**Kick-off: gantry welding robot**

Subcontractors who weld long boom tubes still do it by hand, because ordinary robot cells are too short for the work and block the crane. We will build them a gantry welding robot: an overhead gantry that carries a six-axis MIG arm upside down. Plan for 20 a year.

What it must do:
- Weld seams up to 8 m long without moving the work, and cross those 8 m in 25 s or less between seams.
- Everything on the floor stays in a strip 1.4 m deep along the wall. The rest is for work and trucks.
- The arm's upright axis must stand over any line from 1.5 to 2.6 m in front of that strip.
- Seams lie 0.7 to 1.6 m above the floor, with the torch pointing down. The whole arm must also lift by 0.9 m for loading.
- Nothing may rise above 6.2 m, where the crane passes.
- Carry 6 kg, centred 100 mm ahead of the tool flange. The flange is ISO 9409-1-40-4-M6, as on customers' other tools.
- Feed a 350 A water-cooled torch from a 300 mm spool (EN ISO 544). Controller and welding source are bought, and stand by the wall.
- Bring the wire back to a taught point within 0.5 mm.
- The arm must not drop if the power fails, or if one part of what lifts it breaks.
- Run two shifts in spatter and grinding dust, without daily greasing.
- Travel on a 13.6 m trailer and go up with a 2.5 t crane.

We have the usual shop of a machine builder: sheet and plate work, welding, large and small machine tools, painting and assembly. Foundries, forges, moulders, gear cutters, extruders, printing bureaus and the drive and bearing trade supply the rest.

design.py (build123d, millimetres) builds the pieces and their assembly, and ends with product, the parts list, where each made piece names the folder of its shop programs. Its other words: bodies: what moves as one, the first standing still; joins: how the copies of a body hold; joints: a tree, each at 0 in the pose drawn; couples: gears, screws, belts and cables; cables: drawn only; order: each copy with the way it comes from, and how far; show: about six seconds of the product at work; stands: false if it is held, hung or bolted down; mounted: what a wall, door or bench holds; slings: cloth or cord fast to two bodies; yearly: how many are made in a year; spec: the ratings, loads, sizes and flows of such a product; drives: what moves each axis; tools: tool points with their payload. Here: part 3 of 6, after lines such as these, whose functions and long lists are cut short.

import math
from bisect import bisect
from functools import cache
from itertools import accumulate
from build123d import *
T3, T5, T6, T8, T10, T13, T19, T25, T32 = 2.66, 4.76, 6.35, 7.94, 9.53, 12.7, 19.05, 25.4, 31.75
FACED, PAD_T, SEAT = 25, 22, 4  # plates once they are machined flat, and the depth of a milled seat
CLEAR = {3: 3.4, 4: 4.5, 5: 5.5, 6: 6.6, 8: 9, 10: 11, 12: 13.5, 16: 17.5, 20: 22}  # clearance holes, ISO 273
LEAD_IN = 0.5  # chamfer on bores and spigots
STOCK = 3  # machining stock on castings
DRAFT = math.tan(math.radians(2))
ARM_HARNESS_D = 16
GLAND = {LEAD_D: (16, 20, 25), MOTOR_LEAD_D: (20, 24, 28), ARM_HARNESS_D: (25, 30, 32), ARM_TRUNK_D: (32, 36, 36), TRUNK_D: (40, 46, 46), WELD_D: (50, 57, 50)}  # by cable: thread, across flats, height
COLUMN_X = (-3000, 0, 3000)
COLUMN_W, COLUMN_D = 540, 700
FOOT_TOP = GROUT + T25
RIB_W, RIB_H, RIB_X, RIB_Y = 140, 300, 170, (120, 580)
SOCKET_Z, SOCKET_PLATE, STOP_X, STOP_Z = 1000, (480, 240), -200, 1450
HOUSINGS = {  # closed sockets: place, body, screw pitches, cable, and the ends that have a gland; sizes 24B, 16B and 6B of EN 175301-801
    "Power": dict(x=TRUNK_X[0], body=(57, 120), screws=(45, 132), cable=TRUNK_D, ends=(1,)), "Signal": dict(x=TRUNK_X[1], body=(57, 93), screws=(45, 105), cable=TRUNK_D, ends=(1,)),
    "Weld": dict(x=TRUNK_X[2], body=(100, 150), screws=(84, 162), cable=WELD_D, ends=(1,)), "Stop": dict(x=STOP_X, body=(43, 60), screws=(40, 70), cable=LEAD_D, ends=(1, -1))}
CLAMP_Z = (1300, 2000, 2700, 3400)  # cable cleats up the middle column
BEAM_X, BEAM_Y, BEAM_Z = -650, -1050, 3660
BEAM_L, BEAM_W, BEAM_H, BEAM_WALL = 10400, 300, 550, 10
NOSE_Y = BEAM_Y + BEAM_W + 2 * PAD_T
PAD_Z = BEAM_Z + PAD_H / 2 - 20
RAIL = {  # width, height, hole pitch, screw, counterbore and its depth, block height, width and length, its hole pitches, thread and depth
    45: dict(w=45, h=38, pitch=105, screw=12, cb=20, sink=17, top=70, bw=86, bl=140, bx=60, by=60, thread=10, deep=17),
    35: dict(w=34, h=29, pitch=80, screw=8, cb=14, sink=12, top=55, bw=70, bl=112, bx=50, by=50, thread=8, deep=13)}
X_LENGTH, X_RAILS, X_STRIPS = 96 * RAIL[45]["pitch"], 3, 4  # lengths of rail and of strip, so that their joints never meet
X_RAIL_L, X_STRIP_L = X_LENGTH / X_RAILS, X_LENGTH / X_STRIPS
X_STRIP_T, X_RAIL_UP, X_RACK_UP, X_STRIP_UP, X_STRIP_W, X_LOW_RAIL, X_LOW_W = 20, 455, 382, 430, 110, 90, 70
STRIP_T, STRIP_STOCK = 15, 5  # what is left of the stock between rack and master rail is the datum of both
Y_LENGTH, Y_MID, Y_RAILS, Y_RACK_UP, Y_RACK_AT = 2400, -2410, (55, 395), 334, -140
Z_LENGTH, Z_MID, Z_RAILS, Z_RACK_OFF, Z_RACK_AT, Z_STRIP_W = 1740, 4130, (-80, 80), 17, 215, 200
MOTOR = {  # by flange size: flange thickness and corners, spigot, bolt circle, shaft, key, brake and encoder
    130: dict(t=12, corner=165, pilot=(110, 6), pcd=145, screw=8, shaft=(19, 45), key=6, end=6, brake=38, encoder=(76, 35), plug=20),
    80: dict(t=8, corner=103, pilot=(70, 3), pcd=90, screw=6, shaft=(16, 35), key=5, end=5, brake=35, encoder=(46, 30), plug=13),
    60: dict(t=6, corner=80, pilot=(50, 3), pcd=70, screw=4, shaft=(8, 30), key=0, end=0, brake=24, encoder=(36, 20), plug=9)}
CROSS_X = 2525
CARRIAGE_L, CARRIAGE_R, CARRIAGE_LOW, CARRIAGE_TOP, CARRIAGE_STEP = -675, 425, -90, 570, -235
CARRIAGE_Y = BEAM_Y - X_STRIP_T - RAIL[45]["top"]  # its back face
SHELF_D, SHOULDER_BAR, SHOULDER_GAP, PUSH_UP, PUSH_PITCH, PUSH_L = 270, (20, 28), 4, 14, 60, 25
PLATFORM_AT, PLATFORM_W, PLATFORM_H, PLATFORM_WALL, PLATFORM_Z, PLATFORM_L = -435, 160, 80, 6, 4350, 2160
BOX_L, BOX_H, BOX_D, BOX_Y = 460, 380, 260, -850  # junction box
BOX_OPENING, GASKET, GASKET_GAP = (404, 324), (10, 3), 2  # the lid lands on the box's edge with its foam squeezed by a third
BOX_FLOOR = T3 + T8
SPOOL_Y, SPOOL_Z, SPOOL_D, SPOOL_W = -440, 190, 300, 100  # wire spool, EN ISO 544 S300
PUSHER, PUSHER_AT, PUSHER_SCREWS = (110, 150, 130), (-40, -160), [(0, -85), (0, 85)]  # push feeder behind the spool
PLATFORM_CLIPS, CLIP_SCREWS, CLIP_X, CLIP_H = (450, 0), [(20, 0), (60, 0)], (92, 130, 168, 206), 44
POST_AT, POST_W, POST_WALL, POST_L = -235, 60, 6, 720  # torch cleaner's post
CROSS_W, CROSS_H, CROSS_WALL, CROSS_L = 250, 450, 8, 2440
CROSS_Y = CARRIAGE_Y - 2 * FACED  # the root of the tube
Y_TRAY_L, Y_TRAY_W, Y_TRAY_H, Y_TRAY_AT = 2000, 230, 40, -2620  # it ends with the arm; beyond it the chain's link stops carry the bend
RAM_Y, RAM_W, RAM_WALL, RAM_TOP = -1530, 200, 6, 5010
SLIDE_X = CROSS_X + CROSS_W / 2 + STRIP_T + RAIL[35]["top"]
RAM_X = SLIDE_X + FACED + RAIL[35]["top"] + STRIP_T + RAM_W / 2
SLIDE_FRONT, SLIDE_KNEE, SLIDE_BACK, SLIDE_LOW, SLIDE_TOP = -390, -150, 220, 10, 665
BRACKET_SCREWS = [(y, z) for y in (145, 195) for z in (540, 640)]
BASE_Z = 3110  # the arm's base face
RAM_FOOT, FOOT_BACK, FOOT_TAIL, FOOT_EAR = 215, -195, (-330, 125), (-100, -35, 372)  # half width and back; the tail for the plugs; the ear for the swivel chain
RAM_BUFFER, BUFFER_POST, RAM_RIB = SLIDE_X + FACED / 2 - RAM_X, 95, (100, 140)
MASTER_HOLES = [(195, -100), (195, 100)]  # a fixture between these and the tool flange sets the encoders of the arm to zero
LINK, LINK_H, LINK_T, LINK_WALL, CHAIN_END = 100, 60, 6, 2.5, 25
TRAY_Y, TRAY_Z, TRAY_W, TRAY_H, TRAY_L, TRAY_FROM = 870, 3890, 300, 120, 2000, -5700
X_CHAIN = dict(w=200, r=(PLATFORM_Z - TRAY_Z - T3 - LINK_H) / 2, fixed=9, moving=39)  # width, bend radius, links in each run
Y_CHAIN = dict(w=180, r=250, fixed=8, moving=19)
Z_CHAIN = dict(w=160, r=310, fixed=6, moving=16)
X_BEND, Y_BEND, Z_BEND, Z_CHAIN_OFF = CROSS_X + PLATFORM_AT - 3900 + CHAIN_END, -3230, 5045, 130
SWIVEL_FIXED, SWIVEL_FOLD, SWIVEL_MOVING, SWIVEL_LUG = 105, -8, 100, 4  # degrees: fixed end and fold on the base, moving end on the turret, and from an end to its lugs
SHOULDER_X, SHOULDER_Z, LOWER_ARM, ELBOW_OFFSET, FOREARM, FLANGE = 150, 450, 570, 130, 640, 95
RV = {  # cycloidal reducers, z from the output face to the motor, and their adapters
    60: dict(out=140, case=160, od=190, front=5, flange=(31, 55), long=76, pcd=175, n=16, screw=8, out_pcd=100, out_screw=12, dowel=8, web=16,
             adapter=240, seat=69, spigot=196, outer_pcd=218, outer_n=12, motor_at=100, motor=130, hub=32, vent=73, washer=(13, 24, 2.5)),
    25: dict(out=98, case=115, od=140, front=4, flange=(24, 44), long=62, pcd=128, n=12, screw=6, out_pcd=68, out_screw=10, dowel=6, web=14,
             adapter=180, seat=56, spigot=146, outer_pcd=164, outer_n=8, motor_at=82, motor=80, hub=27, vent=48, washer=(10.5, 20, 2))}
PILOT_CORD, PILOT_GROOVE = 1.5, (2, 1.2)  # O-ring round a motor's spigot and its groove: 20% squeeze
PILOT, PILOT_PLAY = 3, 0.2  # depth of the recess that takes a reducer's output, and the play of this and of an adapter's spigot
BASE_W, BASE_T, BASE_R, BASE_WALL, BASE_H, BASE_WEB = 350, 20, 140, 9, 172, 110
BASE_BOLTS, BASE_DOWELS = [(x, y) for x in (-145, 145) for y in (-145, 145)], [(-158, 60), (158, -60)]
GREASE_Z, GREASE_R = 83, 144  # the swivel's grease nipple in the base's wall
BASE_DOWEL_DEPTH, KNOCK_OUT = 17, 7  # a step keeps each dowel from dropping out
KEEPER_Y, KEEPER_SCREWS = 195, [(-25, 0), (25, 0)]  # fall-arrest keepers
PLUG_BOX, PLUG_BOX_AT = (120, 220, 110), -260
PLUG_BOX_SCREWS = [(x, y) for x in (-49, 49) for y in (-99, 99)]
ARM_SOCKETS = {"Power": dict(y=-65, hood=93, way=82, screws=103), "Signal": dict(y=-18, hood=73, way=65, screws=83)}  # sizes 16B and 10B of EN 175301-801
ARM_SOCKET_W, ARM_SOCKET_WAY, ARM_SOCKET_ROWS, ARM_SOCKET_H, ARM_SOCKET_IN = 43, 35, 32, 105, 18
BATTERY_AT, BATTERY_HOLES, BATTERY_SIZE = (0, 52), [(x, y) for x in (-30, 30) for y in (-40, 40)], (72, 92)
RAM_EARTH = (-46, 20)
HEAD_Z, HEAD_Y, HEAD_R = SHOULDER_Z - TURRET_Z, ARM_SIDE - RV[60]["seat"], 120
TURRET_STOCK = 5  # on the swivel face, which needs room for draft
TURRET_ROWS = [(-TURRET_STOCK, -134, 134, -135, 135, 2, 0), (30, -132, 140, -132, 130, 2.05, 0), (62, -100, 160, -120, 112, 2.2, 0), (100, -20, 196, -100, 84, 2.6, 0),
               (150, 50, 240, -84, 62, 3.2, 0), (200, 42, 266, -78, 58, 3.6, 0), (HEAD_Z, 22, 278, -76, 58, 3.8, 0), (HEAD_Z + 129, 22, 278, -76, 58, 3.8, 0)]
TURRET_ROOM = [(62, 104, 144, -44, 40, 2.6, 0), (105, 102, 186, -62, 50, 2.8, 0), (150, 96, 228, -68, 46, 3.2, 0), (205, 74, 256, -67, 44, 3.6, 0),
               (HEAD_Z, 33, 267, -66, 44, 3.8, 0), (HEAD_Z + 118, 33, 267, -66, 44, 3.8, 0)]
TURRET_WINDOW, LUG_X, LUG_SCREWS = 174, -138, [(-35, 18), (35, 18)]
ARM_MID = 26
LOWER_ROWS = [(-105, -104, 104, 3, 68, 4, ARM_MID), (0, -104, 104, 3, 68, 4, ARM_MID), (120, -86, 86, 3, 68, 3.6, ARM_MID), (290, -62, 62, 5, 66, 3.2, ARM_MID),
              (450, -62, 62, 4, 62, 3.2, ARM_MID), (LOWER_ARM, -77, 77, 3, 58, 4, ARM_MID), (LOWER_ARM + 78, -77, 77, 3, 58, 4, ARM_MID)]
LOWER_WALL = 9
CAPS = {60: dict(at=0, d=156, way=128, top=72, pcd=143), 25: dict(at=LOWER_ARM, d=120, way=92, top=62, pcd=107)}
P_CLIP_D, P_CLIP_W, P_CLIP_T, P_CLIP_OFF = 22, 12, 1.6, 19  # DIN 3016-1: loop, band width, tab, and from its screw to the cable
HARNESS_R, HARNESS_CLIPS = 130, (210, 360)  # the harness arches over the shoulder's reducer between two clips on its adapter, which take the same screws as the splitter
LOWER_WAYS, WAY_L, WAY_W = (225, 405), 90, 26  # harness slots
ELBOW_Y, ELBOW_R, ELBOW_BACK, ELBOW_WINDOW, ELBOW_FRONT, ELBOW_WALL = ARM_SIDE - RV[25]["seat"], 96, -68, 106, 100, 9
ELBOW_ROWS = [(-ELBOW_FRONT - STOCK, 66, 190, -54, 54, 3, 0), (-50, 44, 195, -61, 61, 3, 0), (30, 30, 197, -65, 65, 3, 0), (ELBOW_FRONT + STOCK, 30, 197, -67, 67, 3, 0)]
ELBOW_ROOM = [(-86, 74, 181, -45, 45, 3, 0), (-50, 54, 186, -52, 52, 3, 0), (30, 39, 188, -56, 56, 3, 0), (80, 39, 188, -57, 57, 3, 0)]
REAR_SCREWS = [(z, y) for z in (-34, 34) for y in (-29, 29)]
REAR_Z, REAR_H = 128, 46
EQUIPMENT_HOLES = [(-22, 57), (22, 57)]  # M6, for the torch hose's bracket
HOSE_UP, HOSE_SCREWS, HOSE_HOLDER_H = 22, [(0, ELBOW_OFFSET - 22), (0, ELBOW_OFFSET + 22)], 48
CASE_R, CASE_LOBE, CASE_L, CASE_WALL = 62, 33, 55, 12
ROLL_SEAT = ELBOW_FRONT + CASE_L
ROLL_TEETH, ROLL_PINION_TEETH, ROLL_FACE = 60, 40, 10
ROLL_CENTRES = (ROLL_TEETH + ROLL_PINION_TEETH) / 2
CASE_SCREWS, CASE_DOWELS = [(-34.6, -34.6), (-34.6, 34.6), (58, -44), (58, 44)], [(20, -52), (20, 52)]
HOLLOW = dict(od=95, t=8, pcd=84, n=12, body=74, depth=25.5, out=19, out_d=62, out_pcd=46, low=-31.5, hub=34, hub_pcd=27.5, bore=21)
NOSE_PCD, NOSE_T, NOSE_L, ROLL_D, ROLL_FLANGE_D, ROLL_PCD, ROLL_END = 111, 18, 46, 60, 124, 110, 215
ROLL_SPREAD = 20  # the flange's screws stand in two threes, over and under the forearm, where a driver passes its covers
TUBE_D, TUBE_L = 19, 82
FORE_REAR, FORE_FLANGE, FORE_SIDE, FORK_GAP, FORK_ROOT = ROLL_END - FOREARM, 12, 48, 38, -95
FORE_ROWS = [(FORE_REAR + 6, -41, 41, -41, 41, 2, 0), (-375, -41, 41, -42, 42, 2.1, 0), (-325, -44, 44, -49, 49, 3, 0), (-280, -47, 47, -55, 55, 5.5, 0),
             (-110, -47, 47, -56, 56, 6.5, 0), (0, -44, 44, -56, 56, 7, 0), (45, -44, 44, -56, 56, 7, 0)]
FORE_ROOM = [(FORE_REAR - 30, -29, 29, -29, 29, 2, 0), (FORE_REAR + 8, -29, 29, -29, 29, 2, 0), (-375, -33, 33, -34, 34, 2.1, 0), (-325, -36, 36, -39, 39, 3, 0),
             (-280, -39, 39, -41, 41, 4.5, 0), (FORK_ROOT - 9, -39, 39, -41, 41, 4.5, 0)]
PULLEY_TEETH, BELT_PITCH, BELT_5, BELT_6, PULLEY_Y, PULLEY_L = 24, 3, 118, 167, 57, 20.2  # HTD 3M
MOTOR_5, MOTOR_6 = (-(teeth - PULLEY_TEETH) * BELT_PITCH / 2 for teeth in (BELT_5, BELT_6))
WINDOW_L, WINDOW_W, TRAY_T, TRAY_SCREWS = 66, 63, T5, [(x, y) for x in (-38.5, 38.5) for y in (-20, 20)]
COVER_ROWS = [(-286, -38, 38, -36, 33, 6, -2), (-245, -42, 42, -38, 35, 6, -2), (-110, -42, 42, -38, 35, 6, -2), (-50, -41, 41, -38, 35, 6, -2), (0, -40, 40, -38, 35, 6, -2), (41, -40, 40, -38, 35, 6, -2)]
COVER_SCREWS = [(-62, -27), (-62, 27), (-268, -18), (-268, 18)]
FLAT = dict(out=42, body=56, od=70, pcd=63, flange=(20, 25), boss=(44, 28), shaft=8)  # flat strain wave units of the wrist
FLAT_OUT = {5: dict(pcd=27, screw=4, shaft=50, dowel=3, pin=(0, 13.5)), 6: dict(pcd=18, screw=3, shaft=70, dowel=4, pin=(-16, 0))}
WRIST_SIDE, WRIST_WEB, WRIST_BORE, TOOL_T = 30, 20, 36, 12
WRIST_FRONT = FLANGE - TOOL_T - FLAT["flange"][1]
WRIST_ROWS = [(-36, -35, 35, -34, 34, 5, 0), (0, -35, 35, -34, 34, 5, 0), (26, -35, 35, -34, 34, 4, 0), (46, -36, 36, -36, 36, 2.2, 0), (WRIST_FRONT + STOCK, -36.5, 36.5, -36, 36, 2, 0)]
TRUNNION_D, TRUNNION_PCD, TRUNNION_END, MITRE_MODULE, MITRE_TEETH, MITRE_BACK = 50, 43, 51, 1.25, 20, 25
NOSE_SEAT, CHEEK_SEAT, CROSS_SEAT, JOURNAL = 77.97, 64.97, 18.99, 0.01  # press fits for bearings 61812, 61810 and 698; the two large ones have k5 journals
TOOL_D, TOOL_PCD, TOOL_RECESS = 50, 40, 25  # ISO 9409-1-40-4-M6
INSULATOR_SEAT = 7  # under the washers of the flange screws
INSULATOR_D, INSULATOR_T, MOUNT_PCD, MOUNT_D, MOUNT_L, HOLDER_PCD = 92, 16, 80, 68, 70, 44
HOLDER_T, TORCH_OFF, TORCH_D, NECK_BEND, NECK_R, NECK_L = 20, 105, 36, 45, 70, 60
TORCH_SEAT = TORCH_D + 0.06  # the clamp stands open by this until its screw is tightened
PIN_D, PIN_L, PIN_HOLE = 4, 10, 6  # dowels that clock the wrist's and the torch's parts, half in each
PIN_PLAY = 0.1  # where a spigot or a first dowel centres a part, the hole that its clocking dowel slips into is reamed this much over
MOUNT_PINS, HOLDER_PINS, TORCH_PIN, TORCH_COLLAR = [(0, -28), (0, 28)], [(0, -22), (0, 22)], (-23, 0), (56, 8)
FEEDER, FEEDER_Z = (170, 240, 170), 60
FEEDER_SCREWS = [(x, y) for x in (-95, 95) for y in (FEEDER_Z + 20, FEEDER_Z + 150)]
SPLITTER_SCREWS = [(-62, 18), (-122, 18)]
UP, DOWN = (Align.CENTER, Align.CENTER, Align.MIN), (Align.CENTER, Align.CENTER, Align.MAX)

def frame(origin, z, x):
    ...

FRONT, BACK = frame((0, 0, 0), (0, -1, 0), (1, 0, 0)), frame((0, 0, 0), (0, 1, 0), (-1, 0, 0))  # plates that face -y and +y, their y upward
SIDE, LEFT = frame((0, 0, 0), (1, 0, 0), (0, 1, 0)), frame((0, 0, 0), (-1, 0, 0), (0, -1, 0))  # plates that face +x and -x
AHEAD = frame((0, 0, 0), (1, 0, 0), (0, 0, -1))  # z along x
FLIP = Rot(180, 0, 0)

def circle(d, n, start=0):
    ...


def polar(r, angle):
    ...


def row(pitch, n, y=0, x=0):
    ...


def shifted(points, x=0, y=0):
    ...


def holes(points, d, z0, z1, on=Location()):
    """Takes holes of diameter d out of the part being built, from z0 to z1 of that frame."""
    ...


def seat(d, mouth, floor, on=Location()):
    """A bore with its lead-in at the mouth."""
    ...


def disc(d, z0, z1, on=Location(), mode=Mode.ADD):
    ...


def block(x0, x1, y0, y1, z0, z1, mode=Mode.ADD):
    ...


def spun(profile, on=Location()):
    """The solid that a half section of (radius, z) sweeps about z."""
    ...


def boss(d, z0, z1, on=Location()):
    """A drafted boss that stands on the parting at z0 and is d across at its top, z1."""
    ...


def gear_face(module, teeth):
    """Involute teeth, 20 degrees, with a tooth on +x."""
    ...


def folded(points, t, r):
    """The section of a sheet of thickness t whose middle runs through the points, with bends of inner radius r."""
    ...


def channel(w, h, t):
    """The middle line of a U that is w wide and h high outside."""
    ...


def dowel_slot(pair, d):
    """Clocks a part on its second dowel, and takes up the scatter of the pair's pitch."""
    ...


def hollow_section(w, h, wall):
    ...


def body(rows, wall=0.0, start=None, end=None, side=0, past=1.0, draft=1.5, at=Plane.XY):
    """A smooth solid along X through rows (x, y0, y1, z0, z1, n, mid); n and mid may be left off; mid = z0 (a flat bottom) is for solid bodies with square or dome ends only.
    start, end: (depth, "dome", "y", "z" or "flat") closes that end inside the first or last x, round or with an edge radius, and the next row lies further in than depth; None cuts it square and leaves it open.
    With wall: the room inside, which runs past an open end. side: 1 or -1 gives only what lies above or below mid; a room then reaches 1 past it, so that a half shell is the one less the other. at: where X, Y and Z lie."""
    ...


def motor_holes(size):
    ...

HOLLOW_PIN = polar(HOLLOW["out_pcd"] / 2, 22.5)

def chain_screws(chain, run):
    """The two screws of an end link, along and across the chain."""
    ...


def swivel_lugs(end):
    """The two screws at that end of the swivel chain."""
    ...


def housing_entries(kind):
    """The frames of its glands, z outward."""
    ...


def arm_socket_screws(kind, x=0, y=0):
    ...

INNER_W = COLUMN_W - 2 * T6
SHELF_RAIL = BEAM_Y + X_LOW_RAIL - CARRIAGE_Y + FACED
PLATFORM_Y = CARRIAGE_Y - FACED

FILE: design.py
Y_CHAIN_TOP = CROSS_H + T3 + LINK_H + 2 * Y_CHAIN["r"]
Z_CHAIN_BACK = RAM_W / 2 + Z_CHAIN_OFF + LINK_H + 2 * Z_CHAIN["r"]
Y_CHAIN_GRIP = [(CROSS_X + v - SLIDE_X - FACED, Y_BEND - u - RAM_Y) for u, v in chain_screws(Y_CHAIN, "moving")]
Z_CHAIN_GRIP = [(RAM_X + v - SLIDE_X - FACED, Z_BEND + u - BEAM_Z) for u, v in chain_screws(Z_CHAIN, "fixed")]


def make_chain_bracket():
    """On the slide: one flange takes the end of the Y chain, the other that of the Z chain."""
    z, front = Z_CHAIN_GRIP[0][1], SLIDE_BACK - 100
    with BuildPart() as bracket:
        with BuildSketch(Plane.YZ):
            Polygon((front, 515), (SLIDE_BACK, 515), (SLIDE_BACK, SLIDE_TOP), (SLIDE_BACK + 180, z - 50), (Z_CHAIN_BACK - 30, z - 50), (Z_CHAIN_BACK - 30, z + 50), (SLIDE_BACK, z + 50),
                    (SLIDE_BACK, Y_CHAIN_TOP - 30), (front, Y_CHAIN_TOP - 30), align=None)
        extrude(amount=T10)
        with BuildSketch(Plane.XZ.offset(-front)):
            add(folded([(T10 / 2, Y_CHAIN_TOP - 30), (T10 / 2, Y_CHAIN_TOP + T10 / 2), (Y_CHAIN_GRIP[0][0] - 25, Y_CHAIN_TOP + T10 / 2)], T10, 15))
        extrude(amount=SLIDE_BACK - front, dir=(0, 1, 0))
        with BuildSketch(Plane.XY.offset(z - 50)):
            add(folded([(T10 / 2, Z_CHAIN_BACK - 30), (T10 / 2, Z_CHAIN_BACK + T10 / 2), (Z_CHAIN_GRIP[1][0] + 25, Z_CHAIN_BACK + T10 / 2)], T10, 15))
        extrude(amount=100, dir=(0, 0, 1))
        holes(BRACKET_SCREWS, CLEAR[8], 0, T10, SIDE)
        holes(Y_CHAIN_GRIP, 6, Y_CHAIN_TOP, Y_CHAIN_TOP + T10)
        holes(Z_CHAIN_GRIP, 6, -Z_CHAIN_BACK, -Z_CHAIN_BACK - T10, FRONT)
    return bracket.part


def make_ram():
    with BuildPart() as tube:
        extrude(hollow_section(RAM_W, RAM_W, RAM_WALL), RAM_TOP - BASE_Z - PAD_T)
    return tube.part


def make_ram_cap():
    w = RAM_W / 2 + 6
    with BuildPart() as cap:
        with BuildSketch():
            Polygon((w, -w), (w, w), (-w, w), (RAM_BUFFER - 25, 30), (RAM_BUFFER - 25, -30), (-w, -w), align=None)
        extrude(amount=T13)
        holes([(RAM_BUFFER, 0)], 8, 0, T13)
        holes([(0, 0)], 20, 0, T13)  # for a lifting eye
    return cap.part


KEEPER_BOLTS = [p for y in (-KEEPER_Y, KEEPER_Y) for p in shifted(KEEPER_SCREWS, 0, y)]
ARM_SOCKET_SCREWS = [p for kind, s in ARM_SOCKETS.items() for p in arm_socket_screws(kind, PLUG_BOX_AT, s["y"])]


def make_ram_foot():
    """Takes the arm's base, and is faced square to the rails' seats once the ram is welded; drawn in the arm's frame."""
    w, (tail, half), (ear_back, ear_front, ear) = RAM_FOOT, FOOT_TAIL, FOOT_EAR
    with BuildPart() as foot:
        with BuildSketch():
            Polygon((w, -w), (w, w), (0, w), (ear_front, ear), (ear_back, ear), (ear_back, w), (FOOT_BACK, w), (FOOT_BACK, half), (tail, half), (tail, -half), (FOOT_BACK, -half), (FOOT_BACK, -w), align=None)
            fillet(vertices(), 20)
            for s in ARM_SOCKETS.values():
                with Locations((PLUG_BOX_AT, s["y"])):
                    RectangleRounded(s["way"], ARM_SOCKET_WAY, 4, mode=Mode.SUBTRACT)
        extrude(amount=-PAD_T)
        holes(BASE_BOLTS, CLEAR[16], 0, -PAD_T)
        holes(BASE_DOWELS + MASTER_HOLES + KEEPER_BOLTS, 10, 0, -PAD_T)
        holes(swivel_lugs(SWIVEL_FIXED), 6, 0, -PAD_T)
        holes(shifted(PLUG_BOX_SCREWS, PLUG_BOX_AT), 5, 0, -PAD_T)
        holes(shifted(BATTERY_HOLES, PLUG_BOX_AT + BATTERY_AT[0], BATTERY_AT[1]), 3, 0, -12)
        holes(shifted([RAM_EARTH], PLUG_BOX_AT), 6, 0, -14)
        holes(ARM_SOCKET_SCREWS, 4, -PAD_T, 12 - PAD_T)
    return foot.part


def make_buffer_post(length):
    with BuildPart() as post:
        Cylinder(20, length, align=UP)
        holes([(0, 0)], 8, length, length - 20)
    return post.part


def make_chain_spacer():
    """Holds the Z chain's moving end off the ram."""
    with BuildPart() as spacer:
        with BuildSketch():
            add(folded(channel(180, Z_CHAIN_OFF, T6), T6, 8))
        extrude(amount=30, both=True)
        holes([(v, 0) for _, v in chain_screws(Z_CHAIN, "moving")], 6, 0, -T6, FRONT)
    return spacer.part


# ---- Arm castings: each is its raw body less its core, then faced, bored and drilled
def output_seat(size, on):
    """Recess, screw holes, dowel holes and grease way for a reducer's output; z = 0 is the output face, the link lies at -z."""
    s = RV[size]
    seat(s["out"] + PILOT_PLAY, PILOT, 0, on)
    holes(circle(s["out_pcd"], 6), CLEAR[s["out_screw"]], 0, -s["web"] - 1, on)
    holes(circle(s["out_pcd"], 2, 90), s["dowel"], 0, -s["web"] - 1, on)
    holes([(0, 0)], 6, 0, -s["web"] - 1, on)


def adapter_seat(size, on):
    """Bore and tapped holes for a gear adapter; z = 0 is the face, the casting lies at +z."""
    s = RV[size]
    seat(s["spigot"], 0, s["motor_at"] - s["seat"] + 2, on)
    holes(adapter_holes(size), s["screw"], 0, 2.75 * s["screw"], on)


def adapter_holes(size):
    return circle(RV[size]["outer_pcd"], RV[size]["outer_n"], 180 / RV[size]["outer_n"])


@cache
def base_raw():
    r, top = BASE_R - BASE_WALL, BASE_H + STOCK
    with BuildPart() as raw:
        with BuildSketch(Plane.XY.offset(-STOCK)):
            RectangleRounded(BASE_W + 2 * STOCK, BASE_W + 2 * STOCK, 30 + STOCK)
        extrude(amount=BASE_T + 2 * STOCK, taper=2)
        add(spun([(0, 0), (BASE_R + 16, 0), (BASE_R + 16, BASE_T + STOCK), (BASE_R + 8, BASE_T + 7), (BASE_R + 5, BASE_T + 16), (BASE_R, top), (r - 2, top), (r - 4, BASE_WEB + 4),
                  (r - 8, BASE_WEB), (86, BASE_WEB), (82, BASE_WEB + PILOT + STOCK), (0, BASE_WEB + PILOT + STOCK)]))
    return raw.part


def base_core():
    r, roof = BASE_R - BASE_WALL, BASE_WEB - 12
    return spun([(0, -45), (r + 1, -45), (r + 3, -STOCK), (r - 1, roof - 8), (r - 9, roof), (76, roof), (68, BASE_WEB - RV[60]["web"] - STOCK), (0, BASE_WEB - RV[60]["web"] - STOCK)])


GREASE_PORT = Pos(0, -GREASE_R, GREASE_Z) * FRONT


def make_base():
    with BuildPart() as base:
        add(base_raw())
        add(base_core(), mode=Mode.SUBTRACT)
        with BuildSketch():
            RectangleRounded(BASE_W, BASE_W, 30)
        extrude(amount=BASE_H, mode=Mode.INTERSECT)
        disc(176, BASE_WEB + PILOT, BASE_H, mode=Mode.SUBTRACT)
        disc(150, 0, BASE_WEB - RV[60]["web"], mode=Mode.SUBTRACT)
        output_seat(60, Pos(0, 0, BASE_WEB))
        holes(BASE_BOLTS, 16, 0, BASE_T + STOCK)
        holes([(0, 0)], 10, 0, -20, GREASE_PORT)
        holes(BASE_DOWELS[:1], 10, 0, BASE_DOWEL_DEPTH)
        extrude(dowel_slot(BASE_DOWELS, 10), BASE_DOWEL_DEPTH, mode=Mode.SUBTRACT)
        holes(BASE_DOWELS, KNOCK_OUT, 0, BASE_T + STOCK)
    return base.part


UPRIGHT = Plane(origin=(0, 0, 0), x_dir=(0, 0, 1), z_dir=(0, 1, 0))  # rows along z, pulled along y
ALONG = Plane(origin=(0, 0, 0), x_dir=(1, 0, 0), z_dir=(0, -1, 0))  # rows along x, pulled along y
SHOULDER = Pos(SHOULDER_X, 0, HEAD_Z) * FRONT  # z along the shoulder's axis, toward its motor


def wedge(w, h, r, length, on):
    """A rounded pad or core print that lies in the parting: w in the parting, h along the pull (its y), drafted on its sides."""
    half = [(w / 2, 0), (w / 2 - DRAFT * h / 2, h / 2), (DRAFT * h / 2 - w / 2, h / 2), (-w / 2, 0)]
    with BuildPart() as bar:
        with BuildSketch():
            Polygon(*half, *[(x, -y) for x, y in half[2:0:-1]], align=None)
            fillet([v for v in vertices() if abs(v.Y) > 1], r)
        extrude(amount=length)
    return bar.part.solid().moved(on)


@cache
def turret_raw():
    with BuildPart() as raw:
        add(body(TURRET_ROWS, end=(128, "z"), at=UPRIGHT))
        add(boss(2 * HEAD_R, 0, -HEAD_Y - STOCK, SHOULDER))
        add(boss(TURRET_WINDOW + 22, 0, 80, SHOULDER))
        with BuildSketch(Plane.YZ.offset(LUG_X - STOCK)):  # lug for the feeder's bracket
            Polygon((-54, -TURRET_STOCK), (54, -TURRET_STOCK), (54, 32), (0, 35), (-54, 32), align=None)
        extrude(amount=36)
    return raw.part


@cache
def turret_cores():
    """The pocket of the swivel motor, and the hollow of neck and head."""
    r = RV[60]["spigot"] / 2 - STOCK
    pocket = spun([(0, -52), (r, -48), (r, 34), (86, 46), (84, 70), (73, 100), (72, 168), (50, 205), (0, 214)])
    with BuildPart() as head:
        add(body(TURRET_ROOM, start=(20, "dome"), end=(117, "z"), at=UPRIGHT))
        add(spun([(0, -90), (HEAD_R + 14, -90), (HEAD_R + 14, -28), (r + 6, -40), (0, -40)], SHOULDER), mode=Mode.SUBTRACT)
        add(boss(2 * r - 6, 0, -HEAD_Y - 45, SHOULDER))
        add(boss(TURRET_WINDOW - 3, 0, 120, SHOULDER))
    return [pocket, head.part]


def make_turret():
    with BuildPart() as turret:
        add(turret_raw())
        for core in turret_cores():
            add(core, mode=Mode.SUBTRACT)
        block(-200, 200, -200, 200, 0, -10, Mode.SUBTRACT)
        block(LUG_X, -200, -200, 200, 0, 40, Mode.SUBTRACT)
        disc(2 * HEAD_R + 10, -HEAD_Y, -HEAD_Y - 20, SHOULDER, Mode.SUBTRACT)
        adapter_seat(60, Location())
        adapter_seat(60, SHOULDER * Pos(0, 0, -HEAD_Y))
        holes(LUG_SCREWS, 8, 0, -23, Pos(LUG_X, 0, 0) * LEFT)
    return turret.part


@cache
def lower_arm_raw():
    with BuildPart() as raw:
        add(body(LOWER_ROWS, start=(104, "z"), end=(77, "z")))
        for size, cap in CAPS.items():
            add(boss(RV[size]["case"], ARM_MID, -STOCK, Pos(cap["at"], 0)))
            add(boss(cap["d"] + 4, ARM_MID, cap["top"] + STOCK, Pos(cap["at"], 0)))
    return raw.part


@cache
def lower_arm_core():
    with BuildPart() as core:
        add(body(LOWER_ROWS, LOWER_WALL, start=(104, "z"), end=(77, "z")))
        for size, cap in CAPS.items():
            here, floor = Pos(cap["at"], 0), PILOT + RV[size]["web"] + STOCK
            add(spun([(0, -5), (cap["way"] / 2 + 20, -5), (cap["way"] / 2 + 2, floor), (0, floor)], here), mode=Mode.SUBTRACT)
            add(spun([(0, cap["top"] - 20), (cap["d"] / 2 - 2, cap["top"] - 20), (cap["d"] / 2 + 12, cap["top"]), (0, cap["top"])], here), mode=Mode.SUBTRACT)
            add(boss(cap["way"] - 2 * STOCK - 4, ARM_MID, cap["top"] + 40, here))
    return core.part


def make_lower_arm():
    with BuildPart() as arm:
        add(lower_arm_raw())
        add(lower_arm_core(), mode=Mode.SUBTRACT)
        block(-200, 800, -200, 200, 0, -10, Mode.SUBTRACT)
        for size, cap in CAPS.items():
            here = Pos(cap["at"], 0)
            disc(cap["d"] + 12, cap["top"], cap["top"] + 10, here, Mode.SUBTRACT)
            seat(cap["way"], cap["top"], PILOT + RV[size]["web"], here)
            holes(circle(cap["pcd"], 4, 45), 5, cap["top"], cap["top"] - 14, here)
            output_seat(size, here * Pos(0, 0, PILOT) * FLIP)
        with BuildSketch():
            with Locations(*[(x, 0) for x in LOWER_WAYS]):
                SlotOverall(WAY_L, WAY_W)
        extrude(amount=ARM_MID - 4, mode=Mode.SUBTRACT)
    return arm.part


ELBOW_FACE = Pos(ELBOW_FRONT, 0, ELBOW_OFFSET) * AHEAD  # on the roll axis: z ahead, x toward the elbow's axis
ELBOW_REAR = Pos(-ELBOW_FRONT, 0, REAR_Z) * AHEAD * FLIP


@cache
def elbow_raw():
    r, top = ELBOW_R, ELBOW_Y + STOCK
    with BuildPart() as raw:
        with BuildSketch(Plane.XY):
            Polygon((0, ELBOW_BACK), (r - 3, ELBOW_BACK), (r, 0), (r - 4, top), (0, top), align=None)
            fillet(vertices().group_by(Axis.Y)[0].sort_by(Axis.X)[-1], 24)
        revolve(axis=Axis.Y)
        add(body(ELBOW_ROWS, at=ALONG))
    return raw.part


@cache
def elbow_core():
    r = ELBOW_R - ELBOW_WALL
    with BuildPart() as core:
        with BuildSketch(Plane.XY):
            Polygon((0, ELBOW_BACK + ELBOW_WALL), (r - 3, ELBOW_BACK + ELBOW_WALL), (r, 0), (r - 2, ELBOW_Y - 34), (r - 18, ELBOW_Y - 22), (0, ELBOW_Y - 22), align=None)
            fillet(vertices().group_by(Axis.Y)[0].sort_by(Axis.X)[-1], 16)
        revolve(axis=Axis.Y)
        add(body(ELBOW_ROOM, at=ALONG))
        add(boss(RV[25]["spigot"] - 2 * STOCK - 4, -20, -ELBOW_Y - 40, FRONT))
        add(boss(ELBOW_WINDOW - 3, 0, 35 - ELBOW_BACK, FRONT))
        add(wedge(104, 72, 10, 80, ELBOW_FACE * Pos(33, 0, -40)))
        add(wedge(52, 56, 12, 80, ELBOW_REAR * Pos(0, 0, -40)))
    return core.part

def make_elbow():
    with BuildPart() as elbow:
        add(elbow_raw())
        add(elbow_core(), mode=Mode.SUBTRACT)
        block(-ELBOW_FRONT, ELBOW_FRONT, -200, ELBOW_Y, -200, 300, Mode.INTERSECT)
        adapter_seat(25, FRONT * Pos(0, 0, -ELBOW_Y))
        holes(CASE_SCREWS, 6, 0, -17, ELBOW_FACE)
        holes(CASE_DOWELS, 6, 0, -10, ELBOW_FACE)
        holes(REAR_SCREWS, 4, 0, -12, ELBOW_REAR)
        holes(EQUIPMENT_HOLES, 6, -ELBOW_BACK, -ELBOW_BACK - ELBOW_WALL, FRONT)
    return elbow.part


FORE_FACE = Pos(FORE_REAR, 0, 0) * AHEAD
ROLL_SCREWS, ROLL_PIN = [polar(ROLL_PCD / 2, middle + off) for middle in (0, 180) for off in (-ROLL_SPREAD, 0, ROLL_SPREAD)], polar(ROLL_PCD / 2, 90)
SIDE_5, SIDE_6 = Rot(-90, 0, 0), Rot(90, 0, 0)  # z out of the forearm's side, x along it


@cache
def forearm_raw():
    r = ROLL_FLANGE_D / 2
    with BuildPart() as raw:
        add(body(FORE_ROWS, end=(44, "z"), at=ALONG))
        block(-500, 100, -FORE_SIDE - STOCK, FORE_SIDE + STOCK, -100, 100, Mode.INTERSECT)
        add(spun([(0, -STOCK - 2), (r, 1 - STOCK), (r, FORE_FLANGE + 2), (0, FORE_FLANGE + 6)], FORE_FACE))
    return raw.part


@cache
def forearm_cores():
    """The hollow with its two motor windows, and the gap of the fork."""
    with BuildPart() as room:
        add(body(FORE_ROOM, at=ALONG))
        for side, x in ((SIDE_5, MOTOR_5), (SIDE_6, MOTOR_6)):
            with BuildSketch(Plane(side * Pos(x, 0, 20))):
                RectangleRounded(WINDOW_L - 3, WINDOW_W - 3, 10)
            extrude(amount=60, taper=2)
    return [room.part, wedge(150, 2 * FORK_GAP, 6, 180, Pos(FORK_ROOT, 0, 0) * AHEAD)]


def make_forearm():
    with BuildPart() as arm:
        add(forearm_raw())
        for core in forearm_cores():
            add(core, mode=Mode.SUBTRACT)
        block(FORE_REAR, FORE_REAR - 10, -70, 70, -70, 70, Mode.SUBTRACT)
        add(spun([(43, FORE_FLANGE), (70, FORE_FLANGE), (70, FORE_FLANGE + 5), (43, FORE_FLANGE + 5)], FORE_FACE), mode=Mode.SUBTRACT)
        seat(64, 0, 4, FORE_FACE)
        holes(ROLL_SCREWS, CLEAR[6], 0, FORE_FLANGE, FORE_FACE)
        holes([ROLL_PIN], PIN_D + PIN_PLAY, 0, FORE_FLANGE, FORE_FACE)
        for side, x in ((SIDE_5, MOTOR_5), (SIDE_6, MOTOR_6)):
            with BuildSketch(Plane(side * Pos(-150, 0, FORE_SIDE))):
                Rectangle(420, 140)
            extrude(amount=10, mode=Mode.SUBTRACT)
            with BuildSketch(Plane(side * Pos(x, 0, FORE_SIDE))):
                RectangleRounded(WINDOW_L, WINDOW_W, 7)
            extrude(amount=-18, mode=Mode.SUBTRACT)
            holes(shifted(TRAY_SCREWS, x) + COVER_SCREWS, 4, FORE_SIDE, FORE_SIDE - 18, side)
        seat(FLAT["body"], FORE_SIDE, 30, SIDE_5)
        holes(circle(FLAT["pcd"], 8, 22.5), 3, FORE_SIDE, 30, SIDE_5)
        seat(CHEEK_SEAT, FORE_SIDE, FORE_SIDE - 7, SIDE_6)
        holes([(0, 0)], 60, FORE_SIDE, 30, SIDE_6)
    return arm.part


WRIST_FACE = Pos(WRIST_FRONT, 0, 0) * AHEAD


@cache
def wrist_raw():
    return body(WRIST_ROWS, start=(35, "z"), at=ALONG)


def make_wrist():
    with BuildPart() as wrist:
        add(wrist_raw())
        disc(100, 0, 10, WRIST_FACE, Mode.SUBTRACT)
        for side in (SIDE_5, SIDE_6):
            disc(76, WRIST_SIDE, 50, side, Mode.SUBTRACT)
        seat(FLAT["out"], WRIST_SIDE, WRIST_SIDE - 2, SIDE_5)
        holes(circle(FLAT_OUT[5]["pcd"], 6), CLEAR[4], WRIST_SIDE, WRIST_WEB, SIDE_5)
        holes([FLAT_OUT[5]["pin"]], FLAT_OUT[5]["dowel"], WRIST_SIDE, WRIST_SIDE - 2 - PIN_HOLE, SIDE_5)
        seat(WRIST_BORE, WRIST_SIDE, -WRIST_WEB, SIDE_6)
        holes(circle(TRUNNION_PCD, 4, 45), 3, WRIST_SIDE, WRIST_SIDE - 11, SIDE_6)
        seat(FLAT["boss"][0], 0, -4, WRIST_FACE)
        holes([(0, 0)], 32, 0, 6 - WRIST_FRONT, WRIST_FACE)
        holes(circle(FLAT["pcd"], 8, 22.5), 3, 0, -10, WRIST_FACE)
    return wrist.part


# ---- Turned, milled and printed pieces of the arm
HARNESS_CLIP_SCREWS = [polar(HARNESS_R - P_CLIP_OFF, angle) for angle in HARNESS_CLIPS]


@cache
def make_gear_adapter(size):
    """Joins reducer and motor to one unit."""
    s, c = RV[size], LEAD_IN
    m, z0, z1 = MOTOR[s["motor"]], s["flange"][1], s["motor_at"]
    od, spigot, case, pilot, floor = s["adapter"] / 2, (s["spigot"] - PILOT_PLAY) / 2, s["case"] / 2, m["pilot"][0] / 2, s["long"] + 2
    with BuildPart() as adapter:
        with BuildSketch(Plane.XZ):
            Polygon((case + 1, z0), (od - c, z0), (od, z0 + c), (od, s["seat"]), (spigot, s["seat"]), (spigot, z1 - 1), (spigot - 1, z1),
                    (pilot + PILOT_GROOVE[0], z1), (pilot + PILOT_GROOVE[0], z1 - PILOT_GROOVE[1]), (pilot, z1 - PILOT_GROOVE[1]), (pilot, floor), (case, floor), (case, z0 + 1), align=None)
        revolve(axis=Axis.Z)
        holes(circle(s["pcd"], s["n"]), s["screw"], z0, z0 + 2.75 * s["screw"])
        holes(adapter_holes(size), CLEAR[s["screw"]], z0, s["seat"])
        holes(motor_holes(s["motor"]), m["screw"], z1, z1 - 2.2 * m["screw"])  # blind, as the grease lies behind
        holes([(-s["vent"], 0)], 6, z1, floor)  # lets the old grease out
        if size == 60:
            holes(HARNESS_CLIP_SCREWS, 5, z0, s["seat"])
    return adapter.part


def make_cap(size):
    """Closes the lower arm over a reducer's screws."""
    cap = CAPS[size]
    r, way = cap["d"] / 2, cap["way"] / 2 - 0.1
    with BuildPart() as lid:
        with BuildSketch(Plane.XZ):
            Polygon((0, 6), (way - 14, 6), (way - 4, -4), (way - LEAD_IN, -4), (way, LEAD_IN - 4), (way, 0), (r, 0), (r, 3), (r - 1, 4), (way, 4), (way - 12, 10), (0, 10), align=None)
        revolve(axis=Axis.Z)
        holes(circle(cap["pcd"], 4, 45), CLEAR[5], 0, 4)
    return lid.part


def make_gear_case():
    """Carries the roll reducer in front and its motor behind.."""
    with BuildPart() as case:
        with BuildSketch():
            with Locations((CASE_LOBE / 2, 0)):
                SlotCenterToCenter(CASE_LOBE, 2 * CASE_R)
        extrude(amount=CASE_L)
        seat(HOLLOW["body"], CASE_L, CASE_WALL)
        seat(MOTOR[60]["pilot"][0], 0, 32, Pos(ROLL_CENTRES, 0))
        holes([(0, 0)], TUBE_D + 3, 0, CASE_WALL)
        holes(shifted(motor_holes(60), ROLL_CENTRES), 4, 0, 11)
        holes(circle(HOLLOW["pcd"], HOLLOW["n"]), 3, CASE_L, CASE_L - 10)
        holes(circle(NOSE_PCD, 6), 5, CASE_L, CASE_L - 16)
        holes(CASE_SCREWS, CLEAR[6], 0, CASE_L)
        holes(CASE_SCREWS, 11, CASE_L - 7, CASE_L)
        holes(CASE_DOWELS[:1], 6, 0, 10)
        holes(CASE_DOWELS[1:], 6 + PIN_PLAY, 0, 10)
    return case.part


def make_nose():
    """Holds the roll shaft's ball bearing and lip seal."""
    c, pilot = LEAD_IN, HOLLOW["od"] / 2
    with BuildPart() as nose:
        with BuildSketch(Plane.XZ):
            Polygon((pilot + c, 0), (CASE_R - c, 0), (CASE_R, c), (CASE_R, NOSE_T - 1), (CASE_R - 1, NOSE_T), (50.5, NOSE_T), (48, NOSE_L - 1), (47, NOSE_L), (40 + c, NOSE_L), (40, NOSE_L - c),
                    (40, NOSE_L - 9), (NOSE_SEAT / 2, NOSE_L - 9), (NOSE_SEAT / 2, NOSE_L - 19), (37.5, NOSE_L - 19), (37.5, 13), (pilot, 13), (pilot, c), align=None)
        revolve(axis=Axis.Z)
        holes(circle(NOSE_PCD, 6), CLEAR[5], 0, NOSE_T)
    return nose.part


ROLL_L = ROLL_END - ROLL_SEAT - HOLLOW["out"]


def make_roll_shaft():
    """From the roll reducer's output, z = 0, to the forearm's flange."""
    c, r, flange, hub, bore = LEAD_IN, (ROLL_D + JOURNAL) / 2, ROLL_FLANGE_D / 2, HOLLOW["hub"] / 2 - 0.01, TUBE_D / 2 + 0.05
    with BuildPart() as shaft:
        with BuildSketch(Plane.XZ):
            Polygon((bore, -2.5), (hub - c, -2.5), (hub, c - 2.5), (hub, 0), (r - 1, 0), (r, 1), (r, ROLL_L - 12), (flange - c, ROLL_L - 12), (flange, ROLL_L - 12 + c), (flange, ROLL_L),
                    (31.98, ROLL_L), (31.98, ROLL_L + 3 - c), (31.98 - c, ROLL_L + 3), (27, ROLL_L + 3), (27, 9), (bore + c, 9), (bore, 9 - c), align=None)
        revolve(axis=Axis.Z)
        holes(circle(HOLLOW["out_pcd"], 8), CLEAR[4], 0, 9)
        holes([HOLLOW_PIN], PIN_D, 0, PIN_HOLE)
        holes(ROLL_SCREWS, 6, ROLL_L - 12, ROLL_L)
        holes([ROLL_PIN], PIN_D, ROLL_L - 12, ROLL_L)
    return shaft.part


def make_cable_tube():
    """Keeps the wrist leads off the spinning input shaft.."""
    with BuildPart() as tube:
        disc(TUBE_D, 0, -TUBE_L)
        Hole(TUBE_D / 2 - 1.5)
    return tube.part


def make_roll_wheel():
    """On the roll reducer's input."""
    with BuildPart() as wheel:
        with Locations((0, 0, 2 - ROLL_FACE)):
            add(Solid.extrude(gear_face(1, ROLL_TEETH), (0, 0, ROLL_FACE)))
        seat(HOLLOW["hub"], 2, 0)
        holes([(0, 0)], 36, 2 - ROLL_FACE, -4)
        Hole(HOLLOW["bore"] / 2)
        holes(circle(HOLLOW["hub_pcd"], 6), CLEAR[3], 0, -4)
    return wheel.part


def make_roll_pinion():
    with BuildPart() as pinion:
        add(Solid.extrude(gear_face(1, ROLL_PINION_TEETH), (0, 0, ROLL_FACE + 1)))
        disc(18, 0, -9)
        seat(8, -9, ROLL_FACE + 1)
        holes([(0, 0)], 4, 0, 10, Pos(0, 0, -5) * AHEAD)
    return pinion.part


def rear_shell(wall, past):
    with BuildPart() as shell:
        with BuildSketch(Plane.XY.offset(-past)):
            RectangleRounded(112 - 2 * wall, 98 - 2 * wall, 34 - wall)
        with BuildSketch(Plane.XY.offset(REAR_H - wall)):
            RectangleRounded(96 - 2 * wall, 84 - 2 * wall, 30 - wall)
        loft()
        fillet(shell.faces().sort_by(Axis.Z)[-1].edges(), 10 - wall)
    return shell.part


def make_rear_cover():
    """Hood over the harness at the elbow's back."""
    with BuildPart() as hood:
        add(rear_shell(0, 0))
        add(rear_shell(3, 1), mode=Mode.SUBTRACT)
        with Locations(*REAR_SCREWS):
            Cylinder(7, REAR_H - 4, align=UP)
        add(rear_shell(0, 0), mode=Mode.INTERSECT)
        holes(REAR_SCREWS, CLEAR[4], 0, REAR_H)
        holes(REAR_SCREWS, 8.5, 8, REAR_H)
        holes([(0, 0)], GLAND[ARM_HARNESS_D][0] + 0.5, REAR_H - 4, REAR_H)
    return hood.part


def make_motor_tray():
    """Carries a wrist motor, and slides to tension its belt.."""
    with BuildPart() as tray:
        with BuildSketch():
            RectangleRounded(90, 68, 8)
            Circle(MOTOR[60]["pilot"][0] / 2 + 0.1, mode=Mode.SUBTRACT)
            with Locations(*TRAY_SCREWS):
                SlotCenterToCenter(2, CLEAR[4], mode=Mode.SUBTRACT)
        extrude(amount=TRAY_T)
        holes(motor_holes(60), 4, 0, TRAY_T)
    return tray.part


def make_side_cover():
    """Belt cover of the forearm; both sides take the same."""
    ends = dict(start=(12, "flat"), end=(40, "z"))
    with BuildPart() as cover:
        add(body(COVER_ROWS, **ends))
        add(body(COVER_ROWS, 2.5, **ends), mode=Mode.SUBTRACT)
        block(-300, 60, -60, 60, 0, -60, Mode.SUBTRACT)
        with Locations(*COVER_SCREWS):
            Cylinder(6, 32, align=UP)
        holes(COVER_SCREWS, CLEAR[4], 0, 40)
        holes(COVER_SCREWS, 8, 22, 40)
    return cover.part


def make_trunnion():
    """Carries the wrist in the second cheek, and the cross shaft inside it."""
    c, r, spigot, bore = LEAD_IN, (TRUNNION_D + JOURNAL) / 2, WRIST_BORE / 2 - 0.01, CROSS_SEAT / 2
    z0, z1 = WRIST_SIDE - 4, TRUNNION_END
    with BuildPart() as trunnion:
        with BuildSketch(Plane.XZ):
            Polygon((bore + c, z0), (spigot - c, z0), (spigot, z0 + c), (spigot, WRIST_SIDE), (r - c, WRIST_SIDE), (r, WRIST_SIDE + c), (r, FORE_SIDE), (27, FORE_SIDE), (27, z1), (bore + c, z1),
                    (bore, z1 - c), (bore, z1 - 6), (8, z1 - 6), (8, z0 + 6), (bore, z0 + 6), (bore, z0 + c), align=None)
        revolve(axis=Axis.Z)
        holes(circle(TRUNNION_PCD, 4, 45), CLEAR[3], WRIST_SIDE, z1)
    return trunnion.part


CROSS_FLATS = ((13, 24), (PULLEY_Y + 10, PULLEY_Y + PULLEY_L))


def make_cross_shaft():
    """From the flange drive's pulley to its mitre gear.."""
    c, z0, z1, a, b = LEAD_IN, CROSS_FLATS[0][0], CROSS_FLATS[1][1], WRIST_SIDE + 2, TRUNNION_END - 6
    with BuildPart() as shaft:
        with BuildSketch(Plane.XZ):
            Polygon((0, z0), (4 - c, z0), (4, z0 + c), (4, a), (5, a), (5, b), (4, b), (4, z1 - c), (4 - c, z1), (0, z1), align=None)
        revolve(axis=Axis.Z)
        for start, end in CROSS_FLATS:
            block(3.5, 6, -5, 5, start, end, Mode.SUBTRACT)
    return shaft.part


def make_tool_flange():
    """ISO 9409-1-40-4-M6 on z = 0."""
    c, r, spigot, recess = LEAD_IN, TOOL_D / 2, 4.99, TOOL_RECESS / 2
    with BuildPart() as flange:
        with BuildSketch(Plane.XZ):
            Polygon((0, -TOOL_T - 2), (spigot - c, -TOOL_T - 2), (spigot, c - TOOL_T - 2), (spigot, -TOOL_T), (r + 3 - c, -TOOL_T), (r + 3, c - TOOL_T), (r + 3, -6), (r, -6),
                    (r, -c), (r - c, 0), (recess + c, 0), (recess, -c), (recess, -6), (0, -6), align=None)
        revolve(axis=Axis.Z)
        holes(circle(FLAT_OUT[6]["pcd"], 6), CLEAR[3], -TOOL_T, 0)
        holes(circle(TOOL_PCD, 4, 45), 6, -TOOL_T, 0)
        holes([(TOOL_PCD / 2, 0)], 6, -7, 0)
        holes([FLAT_OUT[6]["pin"]], FLAT_OUT[6]["dowel"], -TOOL_T, PIN_HOLE - TOOL_T)
    return flange.part


def make_insulator():
    """Keeps the welding current out of the wrist."""
    c, r, spigot = LEAD_IN, INSULATOR_D / 2, TOOL_RECESS / 2 - 0.02
    with BuildPart() as plate:
        with BuildSketch(Plane.XZ):
            Polygon((0, -2.5), (spigot - c, -2.5), (spigot, c - 2.5), (spigot, 0), (r - 2, 0), (r, 2), (r, INSULATOR_T), (0, INSULATOR_T), align=None)
        revolve(axis=Axis.Z)
        holes(circle(TOOL_PCD, 4, 45), CLEAR[6], 0, INSULATOR_T)
        holes(circle(TOOL_PCD, 4, 45), 12.5, INSULATOR_SEAT, INSULATOR_T)
        holes(circle(MOUNT_PCD, 4), 5, 0, INSULATOR_T)
        holes([(TOOL_PCD / 2, 0)], 6, 0, INSULATOR_T)
        holes(MOUNT_PINS, PIN_D, INSULATOR_T, INSULATOR_T - PIN_HOLE)  # blind, so that no steel bridges the plate
    return plate.part


CLAMP_AT = frame((TORCH_OFF + 34, 0, HOLDER_T / 2), (0, 1, 0), (1, 0, 0))


def holder_outline():
    with BuildSketch() as outline:
        with Locations((TORCH_OFF / 2, 0)):
            SlotCenterToCenter(TORCH_OFF, 56)
        with Locations((TORCH_OFF + 21, 0)):
            Rectangle(42, 28)
        fillet([v for v in vertices() if TORCH_OFF + 10 < v.X < TORCH_OFF + 30], 7)
    return outline.sketch


def make_torch_holder():
    """A slit clamp for the torch, on the collision mount."""
    with BuildPart() as holder:
        extrude(holder_outline(), HOLDER_T)
        seat(TORCH_SEAT, HOLDER_T, 0, Pos(TORCH_OFF, 0))
        block(TORCH_OFF, TORCH_OFF + 44, -2, 2, 0, HOLDER_T, Mode.SUBTRACT)
        holes(circle(HOLDER_PCD, 4, 45), CLEAR[5], 0, HOLDER_T)
        holes(HOLDER_PINS[:1] + shifted([TORCH_PIN], TORCH_OFF), PIN_D, 0, HOLDER_T)
        holes(HOLDER_PINS[1:], PIN_D + PIN_PLAY, 0, HOLDER_T)
        holes([(0, 0)], CLEAR[5], 0, 20, CLAMP_AT)
        holes([(0, 0)], 5, 0, -20, CLAMP_AT)
    return holder.part


def make_feeder_plate():
    with BuildPart() as plate:
        with BuildSketch():
            Polygon((-135, 0), (55, 0), (115, FEEDER_Z), (115, FEEDER_Z + 170), (-115, FEEDER_Z + 170), (-135, FEEDER_Z), align=None)
            fillet(vertices(), 10)
        extrude(amount=T8)
        holes(LUG_SCREWS, CLEAR[8], 0, T8)
        holes(FEEDER_SCREWS, CLEAR[6], 0, T8)
        holes(SPLITTER_SCREWS, 5, 0, T8)
    return plate.part


def make_chain_driver():
    """Welded to the feeder's plate, it takes the swivel chain's end round with the turret."""
    with BuildPart() as arm:
        with BuildSketch():
            Polygon((LUG_X, 60), (LUG_X + 38, 60), (-5, 225), (-15, 372), (-60, 372), (-70, 250), (LUG_X, 120), align=None)
            fillet([v for v in vertices() if v.X > LUG_X + 1], 10)
        extrude(amount=T8)
        holes(swivel_lugs(SWIVEL_MOVING), 6, 0, T8)
    return arm.part


def make_hose_bracket():
    """Carries the torch hose's holder beside the elbow.."""
    with BuildPart() as bracket:
        with BuildSketch():
            Polygon((-34, 46), (34, 46), (34, 70), (17, 100), (17, ELBOW_OFFSET + 33), (-17, ELBOW_OFFSET + 33), (-17, 100), (-34, 70), align=None)
            fillet(vertices(), 6)
        extrude(amount=T6)
        holes(EQUIPMENT_HOLES, CLEAR[6], 0, T6)
        holes(HOSE_SCREWS, 6, 0, T6)
    return bracket.part


def make_keeper():
    """Overlaps the base's flange, should its screws fail.."""
    with BuildPart() as keeper:
        block(-45, 45, -15, 15, 0, BASE_T + 18)
        block(-45, 45, -32, 15, BASE_T + 6, BASE_T + 18)
        holes(KEEPER_SCREWS, CLEAR[10], 0, BASE_T + 18)
    return keeper.part


def make_plug_box():
    """Covers the arm's plugs and the battery board."""
    a, b, h = PLUG_BOX
    with BuildPart() as box:
        with BuildSketch():
            RectangleRounded(a, b, 11)
        extrude(amount=h)
        fillet(box.faces().sort_by(Axis.Z)[-1].edges(), 8)
        with BuildSketch():
            RectangleRounded(a - 7, b - 7, 8)
            with Locations(*PLUG_BOX_SCREWS):
                Circle(9, mode=Mode.SUBTRACT)
        extrude(amount=h - 4, mode=Mode.SUBTRACT)
        holes(PLUG_BOX_SCREWS, CLEAR[5], 0, h)
        holes(PLUG_BOX_SCREWS, 11, 15, h)
        holes([(0, 60)], 32, b / 2 - 5, b / 2, BACK)
    return box.part


@cache
def make_board(size, points, pegs=()):
    """Bare circuit board.."""
    with BuildPart() as board:
        with BuildSketch():
            RectangleRounded(*size, 2)
        extrude(amount=1.6)
        holes(points, 3.2, 0, 1.6)
        if pegs:
            holes(pegs, 2.64, 0, 1.6)
    return board.part


COLUMNS = [Pos(x, 0, 0) for x in COLUMN_X]
FEET = [column * Pos(0, COLUMN_D / 2) for column in COLUMNS]
BACKS = [column * Pos(0, COLUMN_D) * BACK for column in COLUMNS]
COLUMN_RIBS = [Pos(x, y, FOOT_TOP) * Rot(0, 0, turn) * FRONT for turn, points in ((0, [(COLUMN_W / 2, y) for y in RIB_Y]), (180, [(-COLUMN_W / 2, y) for y in RIB_Y]),
               (-90, row(2 * RIB_X, 2)), (90, row(2 * RIB_X, 2, COLUMN_D))) for x, y in points]
FLANKS = (-COLUMN_W / 2, INNER_W / 2)
HEADS = [column * Pos(0, NOSE_Y, PAD_Z) * FRONT for column in COLUMNS]
SOCKETS, STOPS = BACKS[1] * Pos(0, SOCKET_Z), [back * Pos(STOP_X, STOP_Z) for back in BACKS]
HOUSING_AT = {kind: SOCKETS * Pos(s["x"], 0, T13) for kind, s in HOUSINGS.items()}
ENTRIES = {kind: [at * entry for entry in housing_entries(kind)] for kind, at in HOUSING_AT.items()}
CLEATS = [BACKS[1] * Pos(0, z) for z in CLAMP_Z]
BEAM = Pos(BEAM_X, BEAM_Y, BEAM_Z)
BEAM_AXIS = Pos(0, BEAM_Y + BEAM_W / 2, BEAM_Z + BEAM_H / 2) * SIDE
X_FACE, X_UNDER = BEAM * FRONT, BEAM * Pos(0, X_LOW_RAIL, 0) * FLIP
X_RAIL_AT = [f * Pos(x, 0, X_STRIP_T) for f in (X_FACE * Pos(0, X_RAIL_UP), X_UNDER) for x, _ in row(X_RAIL_L, X_RAILS)]
X_RACK = X_FACE * Pos(0, X_RACK_UP, X_STRIP_T)
BEAM_ENDS = [BEAM * Pos(x, 0, 0) * SIDE for x in (-BEAM_L / 2 - T13, BEAM_L / 2)]
TRAYS = [Pos(TRAY_FROM + TRAY_L * (k + 0.5), TRAY_Y, TRAY_Z) for k in range(5)]
CARRIAGE = Pos(CROSS_X, CARRIAGE_Y, BEAM_Z) * FRONT
SHELF = Pos(CROSS_X, CARRIAGE_Y - FACED, BEAM_Z + CARRIAGE_LOW - T25)
SHELF_SHOULDER = SHELF * Pos(0, SHELF_RAIL - RAIL[45]["bw"] / 2 - SHOULDER_GAP, T25)
PLATFORM = Pos(CROSS_X + PLATFORM_AT, PLATFORM_Y, PLATFORM_Z + PLATFORM_H / 2)
BOX = Pos(CROSS_X + PLATFORM_AT + BOX_D / 2, BOX_Y, PLATFORM_Z + PLATFORM_H + BOX_H / 2) * LEFT
BOX_INSIDE = BOX * Pos(0, 0, BOX_FLOOR)
BOX_ENDS = [BOX * Pos(x, 0, 0) * Rot(0, -90, 0) for x in (BOX_L / 2, T3 - BOX_L / 2)]
BOX_RIM, DECK = BOX * Pos(0, 0, BOX_D - GASKET_GAP - T3), Pos(CROSS_X + PLATFORM_AT, 0, PLATFORM_Z + PLATFORM_H)
CLIPS, PUSH = [DECK * Pos(0, y) for y in PLATFORM_CLIPS], DECK * Pos(*PUSHER_AT)
SPOOL = DECK * Pos(0, SPOOL_Y)
POST = SHELF * Pos(POST_AT, POST_W / 2 + 10)
CLEANER_AT = POST * Pos(0, -POST_W / 2, 35 - POST_L) * FRONT
CROSS_END = Pos(CROSS_X, CROSS_Y - CROSS_L, BEAM_Z) * FRONT
Y_FACE = Pos(CROSS_X + CROSS_W / 2, Y_MID, BEAM_Z) * SIDE
Y_RAIL_AT, Y_RACK = [Y_FACE * Pos(0, y, STRIP_T) for y in Y_RAILS], Y_FACE * Pos(Y_RACK_AT, Y_RACK_UP, STRIP_T)
Y_TRAY = Pos(CROSS_X, Y_TRAY_AT, BEAM_Z + CROSS_H) * Rot(0, 0, 90)
SLIDE = Pos(SLIDE_X, RAM_Y, BEAM_Z) * SIDE
RAM = Pos(RAM_X, RAM_Y, BASE_Z + PAD_T)
RAM_CAP = Pos(RAM_X, RAM_Y, RAM_TOP)
Z_FACE = frame((RAM_X - RAM_W / 2, RAM_Y, Z_MID), (-1, 0, 0), (0, 0, 1))
Z_RAIL_AT, Z_RACK = [Z_FACE * Pos(0, y, STRIP_T) for y in Z_RAILS], Z_FACE * Pos(Z_RACK_AT, Z_RACK_OFF, STRIP_T)
X_LOOP = Pos(X_BEND, TRAY_Y, TRAY_Z + T3 + LINK_H / 2 + X_CHAIN["r"]) * BACK
Y_LOOP = Pos(CROSS_X, Y_BEND, BEAM_Z + Y_CHAIN_TOP - LINK_H / 2 - Y_CHAIN["r"]) * LEFT
Z_LOOP = frame((RAM_X, RAM_Y + Z_CHAIN_BACK - LINK_H / 2 - Z_CHAIN["r"], Z_BEND), (1, 0, 0), (0, 0, 1))
